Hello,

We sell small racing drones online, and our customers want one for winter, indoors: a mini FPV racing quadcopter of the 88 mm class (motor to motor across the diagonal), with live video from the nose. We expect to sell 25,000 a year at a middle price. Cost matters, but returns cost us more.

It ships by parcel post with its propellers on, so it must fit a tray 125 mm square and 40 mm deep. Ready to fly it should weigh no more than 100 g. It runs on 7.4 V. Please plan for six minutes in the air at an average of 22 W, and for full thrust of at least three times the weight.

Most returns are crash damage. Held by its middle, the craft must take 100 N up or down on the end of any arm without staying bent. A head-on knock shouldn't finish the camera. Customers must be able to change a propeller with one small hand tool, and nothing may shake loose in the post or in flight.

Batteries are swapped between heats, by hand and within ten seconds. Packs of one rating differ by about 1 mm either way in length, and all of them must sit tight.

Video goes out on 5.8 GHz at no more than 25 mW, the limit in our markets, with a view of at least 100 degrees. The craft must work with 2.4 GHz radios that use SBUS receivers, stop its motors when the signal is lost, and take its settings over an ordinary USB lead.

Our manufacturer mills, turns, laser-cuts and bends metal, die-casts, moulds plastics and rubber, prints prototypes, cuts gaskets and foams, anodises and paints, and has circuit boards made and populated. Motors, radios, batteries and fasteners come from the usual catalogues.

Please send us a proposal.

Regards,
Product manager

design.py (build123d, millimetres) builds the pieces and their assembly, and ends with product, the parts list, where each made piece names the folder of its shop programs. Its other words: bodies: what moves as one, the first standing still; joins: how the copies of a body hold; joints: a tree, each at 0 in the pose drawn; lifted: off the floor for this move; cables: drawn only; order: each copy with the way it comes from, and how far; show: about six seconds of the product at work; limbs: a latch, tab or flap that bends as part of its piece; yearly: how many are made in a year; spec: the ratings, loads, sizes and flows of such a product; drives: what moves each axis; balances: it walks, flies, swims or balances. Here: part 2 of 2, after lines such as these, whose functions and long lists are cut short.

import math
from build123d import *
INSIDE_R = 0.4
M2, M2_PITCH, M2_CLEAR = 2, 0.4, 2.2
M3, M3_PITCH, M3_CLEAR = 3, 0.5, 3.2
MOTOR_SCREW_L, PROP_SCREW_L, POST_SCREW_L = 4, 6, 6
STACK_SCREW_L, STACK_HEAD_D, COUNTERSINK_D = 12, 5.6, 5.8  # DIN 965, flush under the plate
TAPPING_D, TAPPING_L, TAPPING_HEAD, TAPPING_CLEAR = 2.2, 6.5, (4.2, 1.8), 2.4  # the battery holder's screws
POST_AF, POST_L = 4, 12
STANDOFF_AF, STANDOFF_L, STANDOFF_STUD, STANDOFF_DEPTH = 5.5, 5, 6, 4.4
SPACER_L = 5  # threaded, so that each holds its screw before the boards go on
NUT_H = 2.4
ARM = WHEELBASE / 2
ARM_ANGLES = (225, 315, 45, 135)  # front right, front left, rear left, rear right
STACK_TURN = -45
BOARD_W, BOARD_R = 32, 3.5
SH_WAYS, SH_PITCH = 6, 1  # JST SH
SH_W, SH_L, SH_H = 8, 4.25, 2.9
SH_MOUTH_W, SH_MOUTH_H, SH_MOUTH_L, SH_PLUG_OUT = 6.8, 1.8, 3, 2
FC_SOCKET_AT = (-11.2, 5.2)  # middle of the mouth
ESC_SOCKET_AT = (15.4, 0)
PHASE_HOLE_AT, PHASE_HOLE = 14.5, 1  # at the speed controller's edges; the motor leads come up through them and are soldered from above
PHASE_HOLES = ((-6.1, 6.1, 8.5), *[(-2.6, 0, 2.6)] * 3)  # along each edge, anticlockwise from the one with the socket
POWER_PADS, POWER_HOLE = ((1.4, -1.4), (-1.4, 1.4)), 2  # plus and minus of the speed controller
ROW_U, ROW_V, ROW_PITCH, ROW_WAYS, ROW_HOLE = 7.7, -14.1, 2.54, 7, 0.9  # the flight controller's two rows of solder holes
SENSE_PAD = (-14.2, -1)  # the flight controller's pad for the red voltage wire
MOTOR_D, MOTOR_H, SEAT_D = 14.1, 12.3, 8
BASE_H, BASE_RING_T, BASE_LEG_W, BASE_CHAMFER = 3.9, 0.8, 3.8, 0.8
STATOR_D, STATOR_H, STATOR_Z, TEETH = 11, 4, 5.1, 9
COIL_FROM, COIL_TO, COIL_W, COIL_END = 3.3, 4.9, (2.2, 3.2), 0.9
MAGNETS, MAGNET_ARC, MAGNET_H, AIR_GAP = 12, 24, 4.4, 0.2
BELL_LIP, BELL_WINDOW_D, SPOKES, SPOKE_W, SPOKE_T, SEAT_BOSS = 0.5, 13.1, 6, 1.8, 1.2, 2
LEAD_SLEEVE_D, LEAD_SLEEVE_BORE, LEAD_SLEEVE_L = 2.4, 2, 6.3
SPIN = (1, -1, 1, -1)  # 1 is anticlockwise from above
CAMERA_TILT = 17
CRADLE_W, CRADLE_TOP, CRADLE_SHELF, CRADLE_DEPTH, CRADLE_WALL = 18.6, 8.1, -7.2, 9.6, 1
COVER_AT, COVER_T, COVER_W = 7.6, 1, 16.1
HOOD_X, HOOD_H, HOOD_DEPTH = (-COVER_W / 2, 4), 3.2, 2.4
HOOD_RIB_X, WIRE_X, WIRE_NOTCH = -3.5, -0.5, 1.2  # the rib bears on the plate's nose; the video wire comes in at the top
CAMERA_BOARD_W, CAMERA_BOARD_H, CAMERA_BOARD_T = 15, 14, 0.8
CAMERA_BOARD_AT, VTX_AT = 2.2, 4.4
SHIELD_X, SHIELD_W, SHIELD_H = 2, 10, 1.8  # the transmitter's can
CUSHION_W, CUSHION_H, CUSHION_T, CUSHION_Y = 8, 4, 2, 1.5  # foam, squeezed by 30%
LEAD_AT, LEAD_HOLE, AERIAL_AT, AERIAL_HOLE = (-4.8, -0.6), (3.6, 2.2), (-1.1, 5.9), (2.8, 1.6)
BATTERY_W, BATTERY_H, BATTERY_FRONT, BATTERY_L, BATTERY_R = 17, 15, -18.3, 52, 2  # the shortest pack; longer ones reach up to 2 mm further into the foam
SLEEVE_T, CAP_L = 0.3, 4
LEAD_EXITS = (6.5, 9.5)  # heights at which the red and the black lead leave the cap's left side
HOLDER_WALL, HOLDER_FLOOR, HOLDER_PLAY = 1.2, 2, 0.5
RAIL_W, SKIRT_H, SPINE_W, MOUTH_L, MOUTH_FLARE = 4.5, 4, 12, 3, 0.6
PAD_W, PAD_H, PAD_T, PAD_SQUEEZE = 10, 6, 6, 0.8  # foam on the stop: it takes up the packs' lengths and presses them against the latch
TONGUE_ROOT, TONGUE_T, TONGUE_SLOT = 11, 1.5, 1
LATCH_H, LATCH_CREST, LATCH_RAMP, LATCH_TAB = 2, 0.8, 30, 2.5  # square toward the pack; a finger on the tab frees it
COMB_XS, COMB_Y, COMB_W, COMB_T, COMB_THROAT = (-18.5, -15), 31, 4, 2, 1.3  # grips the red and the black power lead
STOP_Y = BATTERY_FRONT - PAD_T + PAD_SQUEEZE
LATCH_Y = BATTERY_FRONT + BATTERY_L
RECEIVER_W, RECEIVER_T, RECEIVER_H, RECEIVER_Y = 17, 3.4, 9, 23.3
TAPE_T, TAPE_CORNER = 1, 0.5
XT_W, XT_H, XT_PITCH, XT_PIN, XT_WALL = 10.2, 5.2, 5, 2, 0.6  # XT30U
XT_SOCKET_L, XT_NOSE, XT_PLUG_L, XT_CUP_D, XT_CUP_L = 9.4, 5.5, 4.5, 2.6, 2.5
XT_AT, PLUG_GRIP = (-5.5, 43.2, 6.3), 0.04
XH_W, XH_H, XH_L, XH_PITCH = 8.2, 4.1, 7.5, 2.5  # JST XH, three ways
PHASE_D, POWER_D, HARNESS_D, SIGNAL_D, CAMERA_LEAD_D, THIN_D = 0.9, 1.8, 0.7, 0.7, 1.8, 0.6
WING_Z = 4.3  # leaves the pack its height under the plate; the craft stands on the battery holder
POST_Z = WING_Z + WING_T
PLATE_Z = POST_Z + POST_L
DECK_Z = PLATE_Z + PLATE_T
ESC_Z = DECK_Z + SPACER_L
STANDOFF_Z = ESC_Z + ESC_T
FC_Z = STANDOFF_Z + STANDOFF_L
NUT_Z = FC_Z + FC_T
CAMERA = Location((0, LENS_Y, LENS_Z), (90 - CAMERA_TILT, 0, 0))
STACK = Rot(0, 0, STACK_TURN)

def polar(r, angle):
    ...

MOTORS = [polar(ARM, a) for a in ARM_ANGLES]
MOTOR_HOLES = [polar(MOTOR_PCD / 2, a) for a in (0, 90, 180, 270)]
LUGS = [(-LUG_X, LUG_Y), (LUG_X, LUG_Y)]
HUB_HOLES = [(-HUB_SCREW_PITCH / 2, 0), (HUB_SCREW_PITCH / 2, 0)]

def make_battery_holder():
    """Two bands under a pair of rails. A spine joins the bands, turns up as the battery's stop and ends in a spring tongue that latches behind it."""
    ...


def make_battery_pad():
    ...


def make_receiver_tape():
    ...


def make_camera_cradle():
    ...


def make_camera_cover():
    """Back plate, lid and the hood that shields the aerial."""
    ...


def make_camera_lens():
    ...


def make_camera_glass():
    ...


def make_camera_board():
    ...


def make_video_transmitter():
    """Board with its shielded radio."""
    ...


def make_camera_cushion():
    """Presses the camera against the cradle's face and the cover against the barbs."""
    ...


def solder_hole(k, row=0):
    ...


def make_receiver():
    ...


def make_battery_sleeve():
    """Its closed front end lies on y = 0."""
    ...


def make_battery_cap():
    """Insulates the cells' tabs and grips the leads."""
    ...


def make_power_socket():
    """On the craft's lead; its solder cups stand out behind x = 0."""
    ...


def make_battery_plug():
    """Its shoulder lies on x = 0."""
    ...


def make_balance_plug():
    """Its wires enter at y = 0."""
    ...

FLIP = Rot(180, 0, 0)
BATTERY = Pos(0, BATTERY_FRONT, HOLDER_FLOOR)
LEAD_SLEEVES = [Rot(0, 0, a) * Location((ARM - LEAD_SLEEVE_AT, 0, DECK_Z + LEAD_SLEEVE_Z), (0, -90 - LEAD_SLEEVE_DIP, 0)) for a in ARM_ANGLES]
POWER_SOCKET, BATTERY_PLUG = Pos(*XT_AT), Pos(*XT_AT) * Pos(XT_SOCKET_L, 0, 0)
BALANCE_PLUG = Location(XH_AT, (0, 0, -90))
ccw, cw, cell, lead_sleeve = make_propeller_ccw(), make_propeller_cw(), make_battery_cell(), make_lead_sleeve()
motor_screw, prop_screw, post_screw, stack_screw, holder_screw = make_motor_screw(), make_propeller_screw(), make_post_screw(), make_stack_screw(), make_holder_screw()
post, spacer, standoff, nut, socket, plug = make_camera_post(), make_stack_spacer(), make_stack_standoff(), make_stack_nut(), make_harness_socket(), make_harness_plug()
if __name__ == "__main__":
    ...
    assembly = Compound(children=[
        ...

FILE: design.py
        Pos(0, RECEIVER_Y, DECK_Z) * make_receiver_tape(),  # Receiver tape-1
        Pos(0, RECEIVER_Y, DECK_Z + TAPE_T) * make_receiver(),  # Receiver-1
        *[Location((x, y, POST_Z), (0, 0, 15)) * post for x, y in LUGS],  # Camera post
        *[at * post_screw for x, y in LUGS for at in (Pos(x, y, DECK_Z), Pos(x, y, WING_Z) * FLIP)],  # Post screw
        CAMERA * make_camera_cradle(),  # Camera cradle-1
        CAMERA * make_camera_cover(),  # Camera cover-1
        CAMERA * Pos(SHIELD_X, CUSHION_Y, -COVER_AT) * make_camera_cushion(),  # Camera cushion-1
        CAMERA * make_camera_lens(),  # Camera lens-1
        CAMERA * make_camera_glass(),  # Camera glass-1
        CAMERA * make_camera_board(),  # Camera board-1
        CAMERA * make_video_transmitter(),  # Video transmitter-1
        Pos(0, 0, 0) * make_battery_holder(),  # Battery holder-1
        Location((0, STOP_Y, HOLDER_FLOOR + INSIDE_R + PAD_H / 2), (-90, 0, 0)) * make_battery_pad(),  # Battery pad-1
        BATTERY * make_battery_sleeve(),  # Battery sleeve-1
        *[BATTERY * Pos(0, 1, z) * cell for z in (SLEEVE_T, BATTERY_H / 2)],  # Battery cell
        BATTERY * Pos(0, BATTERY_L - CAP_L, 0) * make_battery_cap(),  # Battery cap-1
        POWER_SOCKET * make_power_socket(),  # Power socket-1
        BATTERY_PLUG * make_battery_plug(),  # Battery plug-1
        BALANCE_PLUG * make_balance_plug(),  # Balance plug-1
    ])


# ---------------------------------------------------------------- wiring

def cable(d, finish, *points):
    """A cable on the frame through (place, point, direction) rows, each in the axes of its place."""
    rows = [((at * Pos(*point)).position, (at * Pos(*point) * Pos(*way)).position) for at, point, way in points]
    return {"d": d, "finish": finish, "through": [["frame", [round(v, 2) for v in p], [round(v, 3) for v in (q - p).normalized()]] for p, q in rows]}


HERE = Location()
RED, BLACK, WHITE = "#d8281c plastic", "black rubber", "white plastic"
POWER_LANE, HARNESS_LANE, SIGNAL_LANE = FC_Z - 2.9, FC_Z - 2.4, FC_Z - 1.5  # heights between the boards
BUNDLE_R, BUNDLE_Z, TWIST_FROM, TWIST_L = 0.52, DECK_Z + 1.05, 29.5, 8.5  # a motor's three leads


def phase_lead(motor, k):
    """Out of the base's window and through its sleeve, twisted once along the arm, and up through the speed controller's edge."""
    arm, sleeve = Rot(0, 0, ARM_ANGLES[motor]), LEAD_SLEEVES[motor]
    row = PHASE_HOLES[(ARM_ANGLES[motor] - STACK_TURN) // 90 % 4]
    along, place = row[k], 210 - 120 * k  # its hole, and its place round the bundle
    side, up = polar(BUNDLE_R, place)
    rise = 3.3 * PHASE_D
    points = [(arm, (ARM - 4, (k - 1) * PHASE_D, DECK_Z + STATOR_Z - COIL_END), (-0.7, 0, -1)),
              (sleeve, (up, side, 0), (0, 0, 1)),
              (sleeve, (up, side, LEAD_SLEEVE_L), (0, 0, 1))]
    for quarter in range(1, 5):
        y, z = polar(BUNDLE_R, place + 90 * quarter)
        turning = (2 if quarter < 4 else 1) * math.pi / TWIST_L
        points.append((arm, (TWIST_FROM - quarter * TWIST_L / 4, y, BUNDLE_Z + z), (-1, -turning * z, turning * y)))
    if abs(along) > SH_W / 2:  # round the harness socket
        way = math.copysign(1, along)
        points.append((arm, (PHASE_HOLE_AT + 0.3 * k ** 2, along - way * rise, BUNDLE_Z - BUNDLE_R / 2), (-0.15, way, 0)))
    else:
        points.append((arm, (PHASE_HOLE_AT + rise, 0.7 * along, BUNDLE_Z - BUNDLE_R / 2), (-1, 0.15 * along, 0)))
    return cable(PHASE_D, BLACK, *points,
                 (arm, (PHASE_HOLE_AT, along, BUNDLE_Z + rise), (0, 0, 1)),
                 (arm, (PHASE_HOLE_AT, along, STANDOFF_Z), (0, 0, 1)))


def harness_wire(k):
    """Round the flight controller's rear right edge, between the boards, and round the speed controller's front left edge."""
    way = k - (SH_WAYS - 1) / 2
    top, bottom = NUT_Z + SH_H / 2, ESC_Z - SH_H / 2
    v0, lane, v1 = FC_SOCKET_AT[1] + way * SH_PITCH, FC_SOCKET_AT[1] + 0.7 + way * 0.75, ESC_SOCKET_AT[1] + way * SH_PITCH
    near, far = -BOARD_W / 2 + 1.4, ESC_SOCKET_AT[0] + SH_PLUG_OUT
    return cable(HARNESS_D, WHITE,
                 (STACK, (FC_SOCKET_AT[0] - SH_PLUG_OUT + 0.5, v0, top), (-1, 0, 0)),
                 (STACK, (near, v0, top), (-1, 0, 0)),
                 (STACK, (near - (top - HARNESS_LANE) / 2, lane, (top + HARNESS_LANE) / 2), (0, 0, -1)),
                 (STACK, (near, lane, HARNESS_LANE), (1, 0, 0)),
                 (STACK, (0, lane, HARNESS_LANE), (1, 0, 0)),
                 (STACK, (far, v1, HARNESS_LANE), (1, 0, 0)),
                 (STACK, (far + (HARNESS_LANE - bottom) / 2, v1, (HARNESS_LANE + bottom) / 2), (0, 0, -1)),
                 (STACK, (far - 0.3, v1, bottom), (-1, 0, 0)))


def power_leads():
    """From the speed controller, out between the boards, down through the holder's comb and round to the power socket."""
    pad_z = STANDOFF_Z + POWER_D / 2

    def comb(x):
        return [(HERE, (x, COMB_Y, z), (0, 0, -1)) for z in (PLATE_Z, PLATE_Z - COMB_T)]

    plus = cable(POWER_D, RED,
                 (STACK, (*POWER_PADS[0], pad_z), (-1, -0.4, 0.5)),
                 (STACK, (-6, -4, POWER_LANE), (-1, -0.2, 0)),
                 (STACK, (-14, -3.8, POWER_LANE), (-1, 0.25, 0)),
                 (HERE, (-17.6, 22.5, 25.8), (-0.15, 1, -0.35)),
                 *comb(COMB_XS[0]),
                 (HERE, (-18.7, 39.2, 6.5), (0.1, 1, -0.05)),
                 (POWER_SOCKET, (-XT_CUP_L - 2, XT_PITCH / 2, 0), (1, 0, 0)),
                 (POWER_SOCKET, (0, XT_PITCH / 2, 0), (1, 0, 0)))
    minus = cable(POWER_D, BLACK,
                  (STACK, (*POWER_PADS[1], pad_z), (-1, 0, 0.5)),
                  (STACK, (-8, 1.3, POWER_LANE), (-1, 0, 0)),
                  (STACK, (-16, 1.2, POWER_LANE - 0.2), (-1, 0.1, -0.15)),
                  (HERE, (-14.8, 23, 24.6), (-0.05, 1, -0.3)),
                  *comb(COMB_XS[1]),
                  (HERE, (-13.3, 36.6, 7.1), (0.35, 0.9, -0.25)),
                  (POWER_SOCKET, (-XT_CUP_L, -XT_PITCH / 2, 0), (1, 0, 0)),
                  (POWER_SOCKET, (0, -XT_PITCH / 2, 0), (1, 0, 0)))
    return [plus, minus]


def battery_leads():
    """Two to the power plug and three to the balance plug, all too short to reach a propeller."""
    power, cups = [], XT_AT[0] + XT_SOCKET_L + XT_PLUG_L + XT_CUP_L
    for side, height, bulge, finish in zip((1, -1), LEAD_EXITS, (1, 0), (RED, BLACK)):
        start, end = Vector(cups, LATCH_Y - CAP_L / 2, HOLDER_FLOOR + height), Vector(cups, XT_AT[1] + side * XT_PITCH / 2, XT_AT[2])
        power.append(cable(POWER_D, finish,
                           (HERE, (BATTERY_W / 2 - SLEEVE_T, start.Y, start.Z), (1, 0, 0)),
                           (HERE, start, (1, 0, 0)),
                           (HERE, (start + end) / 2 + ((end - start).length / 2 + bulge, 0, 0), end - start),
                           (HERE, end, (-1, 0, 0)),
                           (HERE, end - (XT_CUP_L, 0, 0), (-1, 0, 0))))
    balance = [cable(SIGNAL_D, finish,
                     (BATTERY, (6 + k, BATTERY_L, 3), (0.6, 1, -0.3)),
                     (BALANCE_PLUG, (k * XH_PITCH, 1, XH_H / 2), (0, 1, 0)))
               for k, finish in ((-1, RED), (0, WHITE), (1, BLACK))]
    return power + balance


def sense_wire():
    return cable(PHASE_D, RED,
                 (STACK, (*SENSE_PAD, NUT_Z + 0.5), (-1, -0.2, 0.2)),
                 (STACK, (-17.2, -4, NUT_Z), (-0.1, -1, -0.3)),
                 (STACK, (-17.6, -9.2, FC_Z - 1), (0, -0.1, -1)),
                 (STACK, (-14.5, -8.5, POWER_LANE - 0.3), (1, 0.1, 0)),
                 (STACK, (-4, -6.5, POWER_LANE - 0.3), (1, 0.4, 0)),
                 (STACK, (POWER_PADS[0][0] + 0.2, POWER_PADS[0][1] - 1.2, STANDOFF_Z + 0.4), (0.8, 1, -0.5)))


def camera_leads():
    """A sleeve from the transmitter, under the front right arm and up to the flight controller, where its three cores part.
    A thin wire takes the video back from there, round the front standoff and down through the hood."""
    u, v = -4, ROW_V - 1.5
    board, back = -VTX_AT - CAMERA_BOARD_T, -COVER_AT - COVER_T
    hooded = back - 0.8
    sleeve = cable(CAMERA_LEAD_D, BLACK,
                   (CAMERA, (LEAD_AT[0] + 0.6, LEAD_AT[1], board), (0, 0, -1)),
                   (CAMERA, (*LEAD_AT, back + 0.3), (-0.4, 0, -1)),
                   (HERE, (-8.8, -23.3, 12.6), (-1, 0.1, 0.6)),
                   (HERE, (-13.4, -21.6, PLATE_Z - 1.3), (-0.8, 0.8, 0.3)),
                   (STACK, (-4.5, -19.5, PLATE_Z - 1.1), (-1, 0.2, 0.1)),
                   (STACK, (-10, -18.4, DECK_Z + 2.3), (0, 0.1, 1)),
                   (STACK, (u, v, POWER_LANE), (1, 0.7, 0.1)))
    cores = [cable(SIGNAL_D, finish,
                   (STACK, (u, v + SIGNAL_D * (k % 2 - 0.5), POWER_LANE + SIGNAL_D * (k // 2 - 0.5)), (1, 0.5, 0)),
                   (STACK, (*solder_hole(k), FC_Z), (0.15 * k, 0, 1)))
             for k, finish in enumerate((WHITE, RED, BLACK), 1)]
    video = cable(THIN_D, BLACK,
                  (STACK, (*solder_hole(0), FC_Z), (0, 0, -1)),
                  (STACK, (8.2, -10.5, SIGNAL_LANE - 1.2), (0.4, 1, 0)),
                  (STACK, (14, -7.8, SIGNAL_LANE - 0.8), (1, -0.4, -0.2)),
                  (STACK, (17.5, -12, STANDOFF_Z + 0.6), (0.1, -1, -0.4)),
                  (CAMERA, (WIRE_X, CRADLE_TOP + HOOD_H, hooded), (-0.2, -1, 0)),
                  (CAMERA, (WIRE_X, AERIAL_AT[1] + 1.8, hooded), (0, -1, 0)),
                  (CAMERA, (WIRE_X, AERIAL_AT[1], -COVER_AT), (0, 0, 1)),
                  (CAMERA, (WIRE_X, AERIAL_AT[1], board), (0, 0, 1)))
    whip_x = AERIAL_AT[0] - THIN_D
    whip = cable(THIN_D, BLACK,  # the transmitter's aerial, in the hood
                 (CAMERA, (whip_x, AERIAL_AT[1], board), (0, 0, -1)),
                 (CAMERA, (whip_x, AERIAL_AT[1], -COVER_AT), (0, 0, -1)),
                 (CAMERA, (whip_x, AERIAL_AT[1] + 1.8, hooded), (0, 1, 0)),
                 (CAMERA, (HOOD_RIB_X, CRADLE_TOP + 1.4, hooded), (-1, 0, 0)),
                 (CAMERA, (HOOD_X[0] + 1.4, CRADLE_TOP + 1.4, hooded), (-1, 0, 0)))
    return [sleeve, *cores, video, whip]


def receiver_leads():
    """Three wires leave the receiver's left end and cross between the boards."""
    return [cable(SIGNAL_D, finish,
                  (HERE, (RECEIVER_W / 2 - 0.3, RECEIVER_Y, DECK_Z + TAPE_T + RECEIVER_H - 1.5 - 0.9 * k), (1, -0.2, 0.2)),
                  (STACK, (lane, BOARD_W / 2, SIGNAL_LANE - 0.3), (0.2, -1, 0.1)),
                  (STACK, (lane, 9, SIGNAL_LANE), (0, -1, 0)),
                  (STACK, (lane, -7.5 - 0.4 * k, SIGNAL_LANE), (0, -1, 0)),
                  (STACK, (solder_hole(6 - k)[0] + 1.7, ROW_V + 1.7, SIGNAL_LANE - 0.1), (-1, -1, 0)),
                  (STACK, (*solder_hole(6 - k), FC_Z), (-0.3, -0.3, 1)))
            for k, (lane, finish) in enumerate(((-1.5, WHITE), (-0.6, RED), (0.3, BLACK)))]


# ---------------------------------------------------------------- product

MOTOR = "brushless outrunner motor 1104, 7500 KV, shaft 1.5, 7.4 V, 3 A continuous, 7 A in bursts"
FPV_CAMERA = "FPV camera with 5.8 GHz 25 mW video transmitter, 600 TVL, 120 degrees, 5 V 1.4 W"
PACK = "lithium polymer flight battery 2S, 7.4 V, 380 mAh, 50C, 100C in bursts, with XT30 and JST XH plugs"  # rated for all four motors at their peak
PATCH = ", with nylon locking patch"  # liquid thread locker would craze the propellers
ROTOR_NAMES = ("front right rotor", "front left rotor", "rear left rotor", "rear right rotor")


def thread(male, d, start, end):
    return {"male": male, "d": d, "pitch": {M2: M2_PITCH, M3: M3_PITCH}[d], "from": list(start), "to": list(end)}


def bought(name, material, finish, grams, *threads):
    return {"bought": name, "material": material, "finish": finish, "grams": grams, **({"threads": list(threads)} if threads else {})}


def m2_screw(length, grams, lock=""):
    return bought(f"button head socket screw M2x{length}{lock}", "steel", "blackened steel", grams, thread(True, M2, (0, 0, 0), (0, 0, -length)))


def copies(piece, count, group=0):
    """The names of one group of count copies."""
    return [f"{piece}-{group * count + k + 1}" for k in range(count)]


def stator_parts(k):
    return [f"{piece}-{k + 1}" for piece in ("Motor base", "Stator core", "Winding", "Lead sleeve")] + copies("Bearing outer ring", 2, k)


def rotor_parts(k):
    return [f"{piece}-{k + 1}" for piece in ("Bell top", "Rotor ring", "Motor shaft", "Shaft washer", "Shaft clip")] + copies("Bearing inner ring", 2, k) + copies("Magnet", MAGNETS, k)


def propeller(k):
    return f"Propeller {'CCW' if SPIN[k] > 0 else 'CW'}-{k // 2 + 1}"


def put(names, way, travel):
    return {"put": names, "from": list(way), "travel": travel}


def turns(*each):
    return {name: 360 * n for name, n in zip(ROTOR_NAMES, each)}


ABOVE, BELOW, BEHIND = (0, 0, 1), (0, 0, -1), (0, 1, 0)
CAMERA_BACK, CAMERA_DOWN, CAMERA_AHEAD = ((0, *polar(1, -turn - CAMERA_TILT)) for turn in (0, 90, 180))
TO_FRONT_LEFT, TO_REAR_RIGHT = (*polar(1, STACK_TURN), 0), (*polar(-1, STACK_TURN), 0)

product = {
    "name": "88 mm FPV racing quadcopter",
    "yearly": 25000,
    "pieces": {
        "Main plate": {"folder": "main_plate", "material": "aluminium 7075-T6", "finish": "black anodised"},
        "Propeller CCW": {"folder": "propeller_ccw", "material": "PC", "finish": "translucent #ff842c plastic"},
        "Propeller CW": {"folder": "propeller_cw", "material": "PC", "finish": "translucent #ff842c plastic"},
        "Camera cradle": {"folder": "camera_cradle", "material": "PA6", "finish": "#2c2c2e plastic"},
        "Camera cover": {"folder": "camera_cover", "material": "PA6", "finish": "#2c2c2e plastic"},
        "Camera cushion": {"folder": "camera_cushion", "material": "foam", "finish": "black foam"},
        "Battery holder": {"folder": "battery_holder", "material": "PA6", "finish": "#2c2c2e plastic"},
        "Battery pad": {"folder": "battery_pad", "material": "foam", "finish": "black foam"},
        "Receiver tape": {"folder": "receiver_tape", "material": "foam", "finish": "black foam"},
        "Flight controller": {"folder": "flight_controller", "material": "FR4", "finish": "#2a5c94 plastic"},
        "Speed controller": {"folder": "speed_controller", "material": "FR4", "finish": "black plastic"},
        "Motor base": bought(MOTOR, "aluminium 7075", "black anodised", 0.9, *[thread(False, M2, (x, y, 0), (x, y, BASE_H)) for x, y in MOTOR_HOLES]),
        "Stator core": bought(MOTOR, "silicon steel", "steel", 1.2),
        "Winding": bought(MOTOR, "enamelled copper", "copper", 0.85),
        "Bearing outer ring": bought(MOTOR, "bearing steel", "steel", 0.08),  # with the balls and shields
        "Bearing inner ring": bought(MOTOR, "bearing steel", "steel", 0.03),
        "Bell top": bought(MOTOR, "aluminium 7075", "black anodised", 0.35, *[thread(False, M2, (x, y, MOTOR_H), (x, y, MOTOR_H - SEAT_BOSS)) for x, y in HUB_HOLES]),
        "Rotor ring": bought(MOTOR, "mild steel", "black paint", 1.09),
        "Magnet": bought(MOTOR, "neodymium", "nickel", 0.063),
        "Motor shaft": bought(MOTOR, "hardened stainless steel", "stainless steel", 0.21),
        "Shaft washer": bought(MOTOR, "brass", "brass", 0.004),
        "Shaft clip": bought(MOTOR, "spring steel", "blackened steel", 0.01),
        "Lead sleeve": bought(MOTOR, "polyolefin", "black rubber", 0.01),
        "Motor screw": m2_screw(MOTOR_SCREW_L, 0.14, PATCH),
        "Propeller screw": m2_screw(PROP_SCREW_L, 0.18, PATCH),
        "Post screw": m2_screw(POST_SCREW_L, 0.18),
        "Stack screw": bought(f"countersunk screw DIN 965 M3x{STACK_SCREW_L}, nylon", "pa6", "black plastic", 0.1, thread(True, M3, (0, 0, (M3 - COUNTERSINK_D) / 2), (0, 0, -STACK_SCREW_L))),
        "Holder screw": {"bought": f"TAPPING {TAPPING_D}x{TAPPING_L}", "finish": "blackened steel"},
        "Stack spacer": bought("hexagon standoff M3 x 5, female-female, 5.5 across flats, nylon", "pa6", "black plastic", 0.11, thread(False, M3, (0, 0, 0), (0, 0, SPACER_L))),
        "Stack standoff": bought("male-female hexagon standoff M3 x 5 + 6, 5.5 across flats, nylon", "pa6", "black plastic", 0.16,
                                 thread(False, M3, (0, 0, 0), (0, 0, STANDOFF_DEPTH)), thread(True, M3, (0, 0, STANDOFF_L), (0, 0, STANDOFF_L + STANDOFF_STUD))),
        "Stack nut": bought("hexagon nut M3, nylon", "pa6", "black plastic", 0.05, thread(False, M3, (0, 0, 0), (0, 0, NUT_H))),
        "Camera post": bought("hexagon standoff M2 x 12, female-female, 4 across flats, nylon", "pa6", "black plastic", 0.15, thread(False, M2, (0, 0, 0), (0, 0, POST_L))),
        "USB socket": bought("USB Micro-B receptacle, surface mount", "brass", "#dcc48c paint", 0.25),
        "Harness socket": bought("JST SH header SM06B-SRSS-TB, 6 ways, 1 A", "pa9t with tinned contacts", "#ece4d4 plastic", 0.12),
        "Harness plug": bought("JST SH crimp housing SHR-06V-S-B, 6 ways, 1 A", "pbt", "white plastic", 0.07),
        "Receiver": bought("2.4 GHz SBUS micro receiver in heat-shrink sleeve, with its whip aerial, 5 V 0.15 W", "circuit board", "black plastic", 1),
        "Camera lens": bought(FPV_CAMERA, "abs and glass", "black plastic", 1.5),
        "Camera glass": bought(FPV_CAMERA, "glass", "#4a2f86 paint", 0.1),
        "Camera board": bought(FPV_CAMERA, "circuit board", "black paint", 1.2),
        "Video transmitter": bought(FPV_CAMERA, "circuit board", "black paint", 1.4),
        "Battery sleeve": bought(PACK, "pvc", "#e8701c plastic", 1.2),
        "Battery cell": bought(PACK, "foil pouch, lithium polymer", "silver foil", 10.1),
        "Battery cap": bought(PACK, "tape over the tabs", "black plastic", 0.8),
        "Battery plug": bought("XT30U-F plug, 2 ways, 15 A, 30 A in bursts, on the battery's lead", "pa66 with gilt contacts", "red plastic", 0.9),
        "Balance plug": bought("JST XH plug, 3 ways, on the battery's balance lead", "pa66", "white plastic", 0.25),
        "Power socket": bought("XT30U-M receptacle, 2 ways, 15 A, 30 A in bursts, with 20 AWG silicone lead", "pa66 with gilt contacts", "red plastic", 0.8),
    },
    "bodies": {"frame": ["Main plate-1"], **{name: [*rotor_parts(k), propeller(k), *copies("Propeller screw", 2, k)] for k, name in enumerate(ROTOR_NAMES)}},
    "joins": [
        ["USB socket-1", "Flight controller-1", "solder"],
        ["Harness socket-1", "Flight controller-1", "solder"],
        ["Harness socket-2", "Speed controller-1", "solder"],
        # The three plugs are held by their contacts' springs and come off by hand
        ["Harness plug-1", "Harness socket-1", "press"],
        ["Harness plug-2", "Harness socket-2", "press"],
        ["Battery plug-1", "Power socket-1", "press"],
        *[[f"Motor shaft-{k + 1}", propeller(k), "press"] for k in range(4)],
        ["Camera cover-1", "Camera cradle-1", "snap"],
        ["Battery sleeve-1", "Battery holder-1", "snap"],
        ["Battery cell-1", "Battery cell-2", "glue"],
        ["Battery cell-1", "Battery sleeve-1", "glue"],
        ["Camera cushion-1", "Camera cover-1", "glue"],  # the three foams are self-adhesive
        ["Battery pad-1", "Battery holder-1", "glue"],
        ["Receiver tape-1", "Main plate-1", "glue"],
        ["Receiver-1", "Receiver tape-1", "glue"],
    ],
    "joints": [{"name": name, "type": "hinge", "on": "frame", "moves": name, "at": [x, y, DECK_Z], "axis": [0, 0, spin]} for name, (x, y), spin in zip(ROTOR_NAMES, MOTORS, SPIN)],
    "limbs": [{"name": "battery latch", "of": "Battery holder-1", "box": [[-(SPINE_W + TONGUE_SLOT) / 2, TONGUE_ROOT, 0], [(SPINE_W + TONGUE_SLOT) / 2, BATTERY_L, 2 * HOLDER_FLOOR + LATCH_H]],
               "at": [0, TONGUE_ROOT, HOLDER_FLOOR - TONGUE_T / 2], "axis": [-1, 0, 0], "range": [0, 6.3], "lifted": True}],  # the pack is changed with the craft in the hand
    # Direct drive: 1.27 mN m per ampere at 3 A and 7 A. The speed is without load, 7500 rpm/V at 7.4 V; with its propeller a motor hovers at about 17,500 rpm and reaches about 34,000.
    "drives": [{"joint": name, "by": [f"Stator core-{k + 1}", f"Rotor ring-{k + 1}"], "rated": 0.0038, "peak": 0.0089, "speed": 333000, "brake": False} for k, name in enumerate(ROTOR_NAMES)],

    "balances": True,
    # Rails: battery 7.4 V, 19 A continuous and 38 A in bursts, by the XT30 plug (15 A and 30 A) and the 20 AWG lead to the speed controller; the craft draws 12.4 A at the motors' rating and 28.4 A at their peak.
    #   From there by a 1 A fuse and the harness, 0.4 A, to the flight controller; 5 V, 3 A from its step-down regulator for camera and receiver;
    #   3.3 V, 0.6 A for processor and sensors, by a diode each from 5 V and from USB, so that USB feeds nothing else; the speed controller has its own 3.3 V, 0.25 A.
    #   A flight pack has no fuse or cut-off; the display warns of low voltage.
    # Motors: one channel each of the speed controller (12 A transistors with a gate driver, copper for 7 A) by three phase leads along the arm; it finds the rotor by back-EMF and brakes electrically.
    # Throttles: four wires of the harness. Gyro, accelerometer and barometer: on the flight controller's SPI. Battery voltage: the thin red wire to its divider.
    # Camera and transmitter: 5 V, ground and video to the display chip in the black sleeve; the thin wire takes the video back. Receiver: 5 V, ground and SBUS.
    # Stop: the radio's arming switch or loss of signal stops all four motors; voltage from a USB lead, sensed ahead of its diode, keeps them off; the XT30 plug is the hard disconnect.
    "cables": [*[phase_lead(motor, k) for motor in range(4) for k in range(3)], *map(harness_wire, range(SH_WAYS)),
               *power_leads(), *battery_leads(), sense_wire(), *camera_leads(), *receiver_leads()],
    "order": [
        {"put": ["Main plate-1"]},
        *[put(stator_parts(k) + rotor_parts(k), ABOVE, 20) for k in range(4)],
        put(copies("Motor screw", 16), BELOW, 10),
        *[step for k in range(1, 5) for step in (put([f"Stack screw-{k}"], BELOW, 16), put([f"Stack spacer-{k}"], ABOVE, 12))],
        put(copies("Camera post", 2), BELOW, 10),
        put(["Post screw-1", "Post screw-3"], ABOVE, 10),
        {"group": "back", "steps": [{"put": ["Camera cover-1"]}, put(["Camera cushion-1"], CAMERA_AHEAD, 10)]},
        {"group": "nose", "steps": [{"put": ["Camera cradle-1"]}, put(["Camera lens-1", "Camera glass-1", "Camera board-1", "Video transmitter-1"], CAMERA_BACK, 20), put(["@back"], CAMERA_BACK, 12)]},
        put(["@nose"], CAMERA_DOWN, 25),
        put(["Post screw-2", "Post screw-4"], BELOW, 10),
        {"group": "bay", "steps": [{"put": ["Battery holder-1"]}, put(["Battery pad-1"], BEHIND, 8)]},
        put(["@bay"], BELOW, 20),
        put(copies("Holder screw", 4), ABOVE, 10),
        {"group": "lower board", "steps": [{"put": ["Speed controller-1"]}, put(["Harness socket-2"], BELOW, 10), put(["Harness plug-2"], TO_FRONT_LEFT, 8)]},
        put(["@lower board"], ABOVE, 20),  # with its power leads; the motors' leads are then pushed up through its edge and soldered from above
        put(copies("Stack standoff", 4), ABOVE, 10),
        put(["Receiver tape-1"], ABOVE, 20),
        put(["Receiver-1"], ABOVE, 20),
        {"group": "upper board", "steps": [{"put": ["Flight controller-1"]}, put(["USB socket-1", "Harness socket-1"], ABOVE, 10)]},
        put(["@upper board"], ABOVE, 15),  # after the camera's and the receiver's wires are soldered into it
        put(copies("Stack nut", 4), ABOVE, 10),
        put(["Harness plug-1"], TO_REAR_RIGHT, 8),
        put([propeller(k) for k in range(4)], ABOVE, 12),
        put(copies("Propeller screw", 8), ABOVE, 10),
        # The pack is bought whole, with both plugs on its leads
        {"group": "battery", "steps": [{"put": ["Battery sleeve-1"]}, put(["Battery cell-1"], BEHIND, 55), put(["Battery cell-2"], BEHIND, 55), put(["Battery cap-1"], BEHIND, 6)]},
        put(["@battery"], BEHIND, 60),
        put(["Power socket-1"], BEHIND, 15),
        put(["Battery plug-1"], (1, 0, 0), 10),
        put(["Balance plug-1"], (1, 0, 0), 10),
    ],
    "show": [
        {"move": turns(0.5, 0.5, 0.5, 0.5), "seconds": 1},  # arm
        {"move": turns(4, 4, 4, 4), "seconds": 1.5, "steady": True},  # climb
        {"move": turns(6, 6, 7, 7), "seconds": 1.2, "steady": True},  # pitch forward: the rear pair runs faster
        {"move": turns(9, 8, 9, 10), "seconds": 1.2, "steady": True},  # roll left: the right pair runs faster
        {"move": turns(12, 10, 12, 12), "seconds": 1.2, "steady": True},  # yaw: one diagonal runs faster
    ],
    "spec": {"size": [None, None, 38], "grams": 90, "volts": 7.4, "watts": 22, "run_hours": 0.1},
}
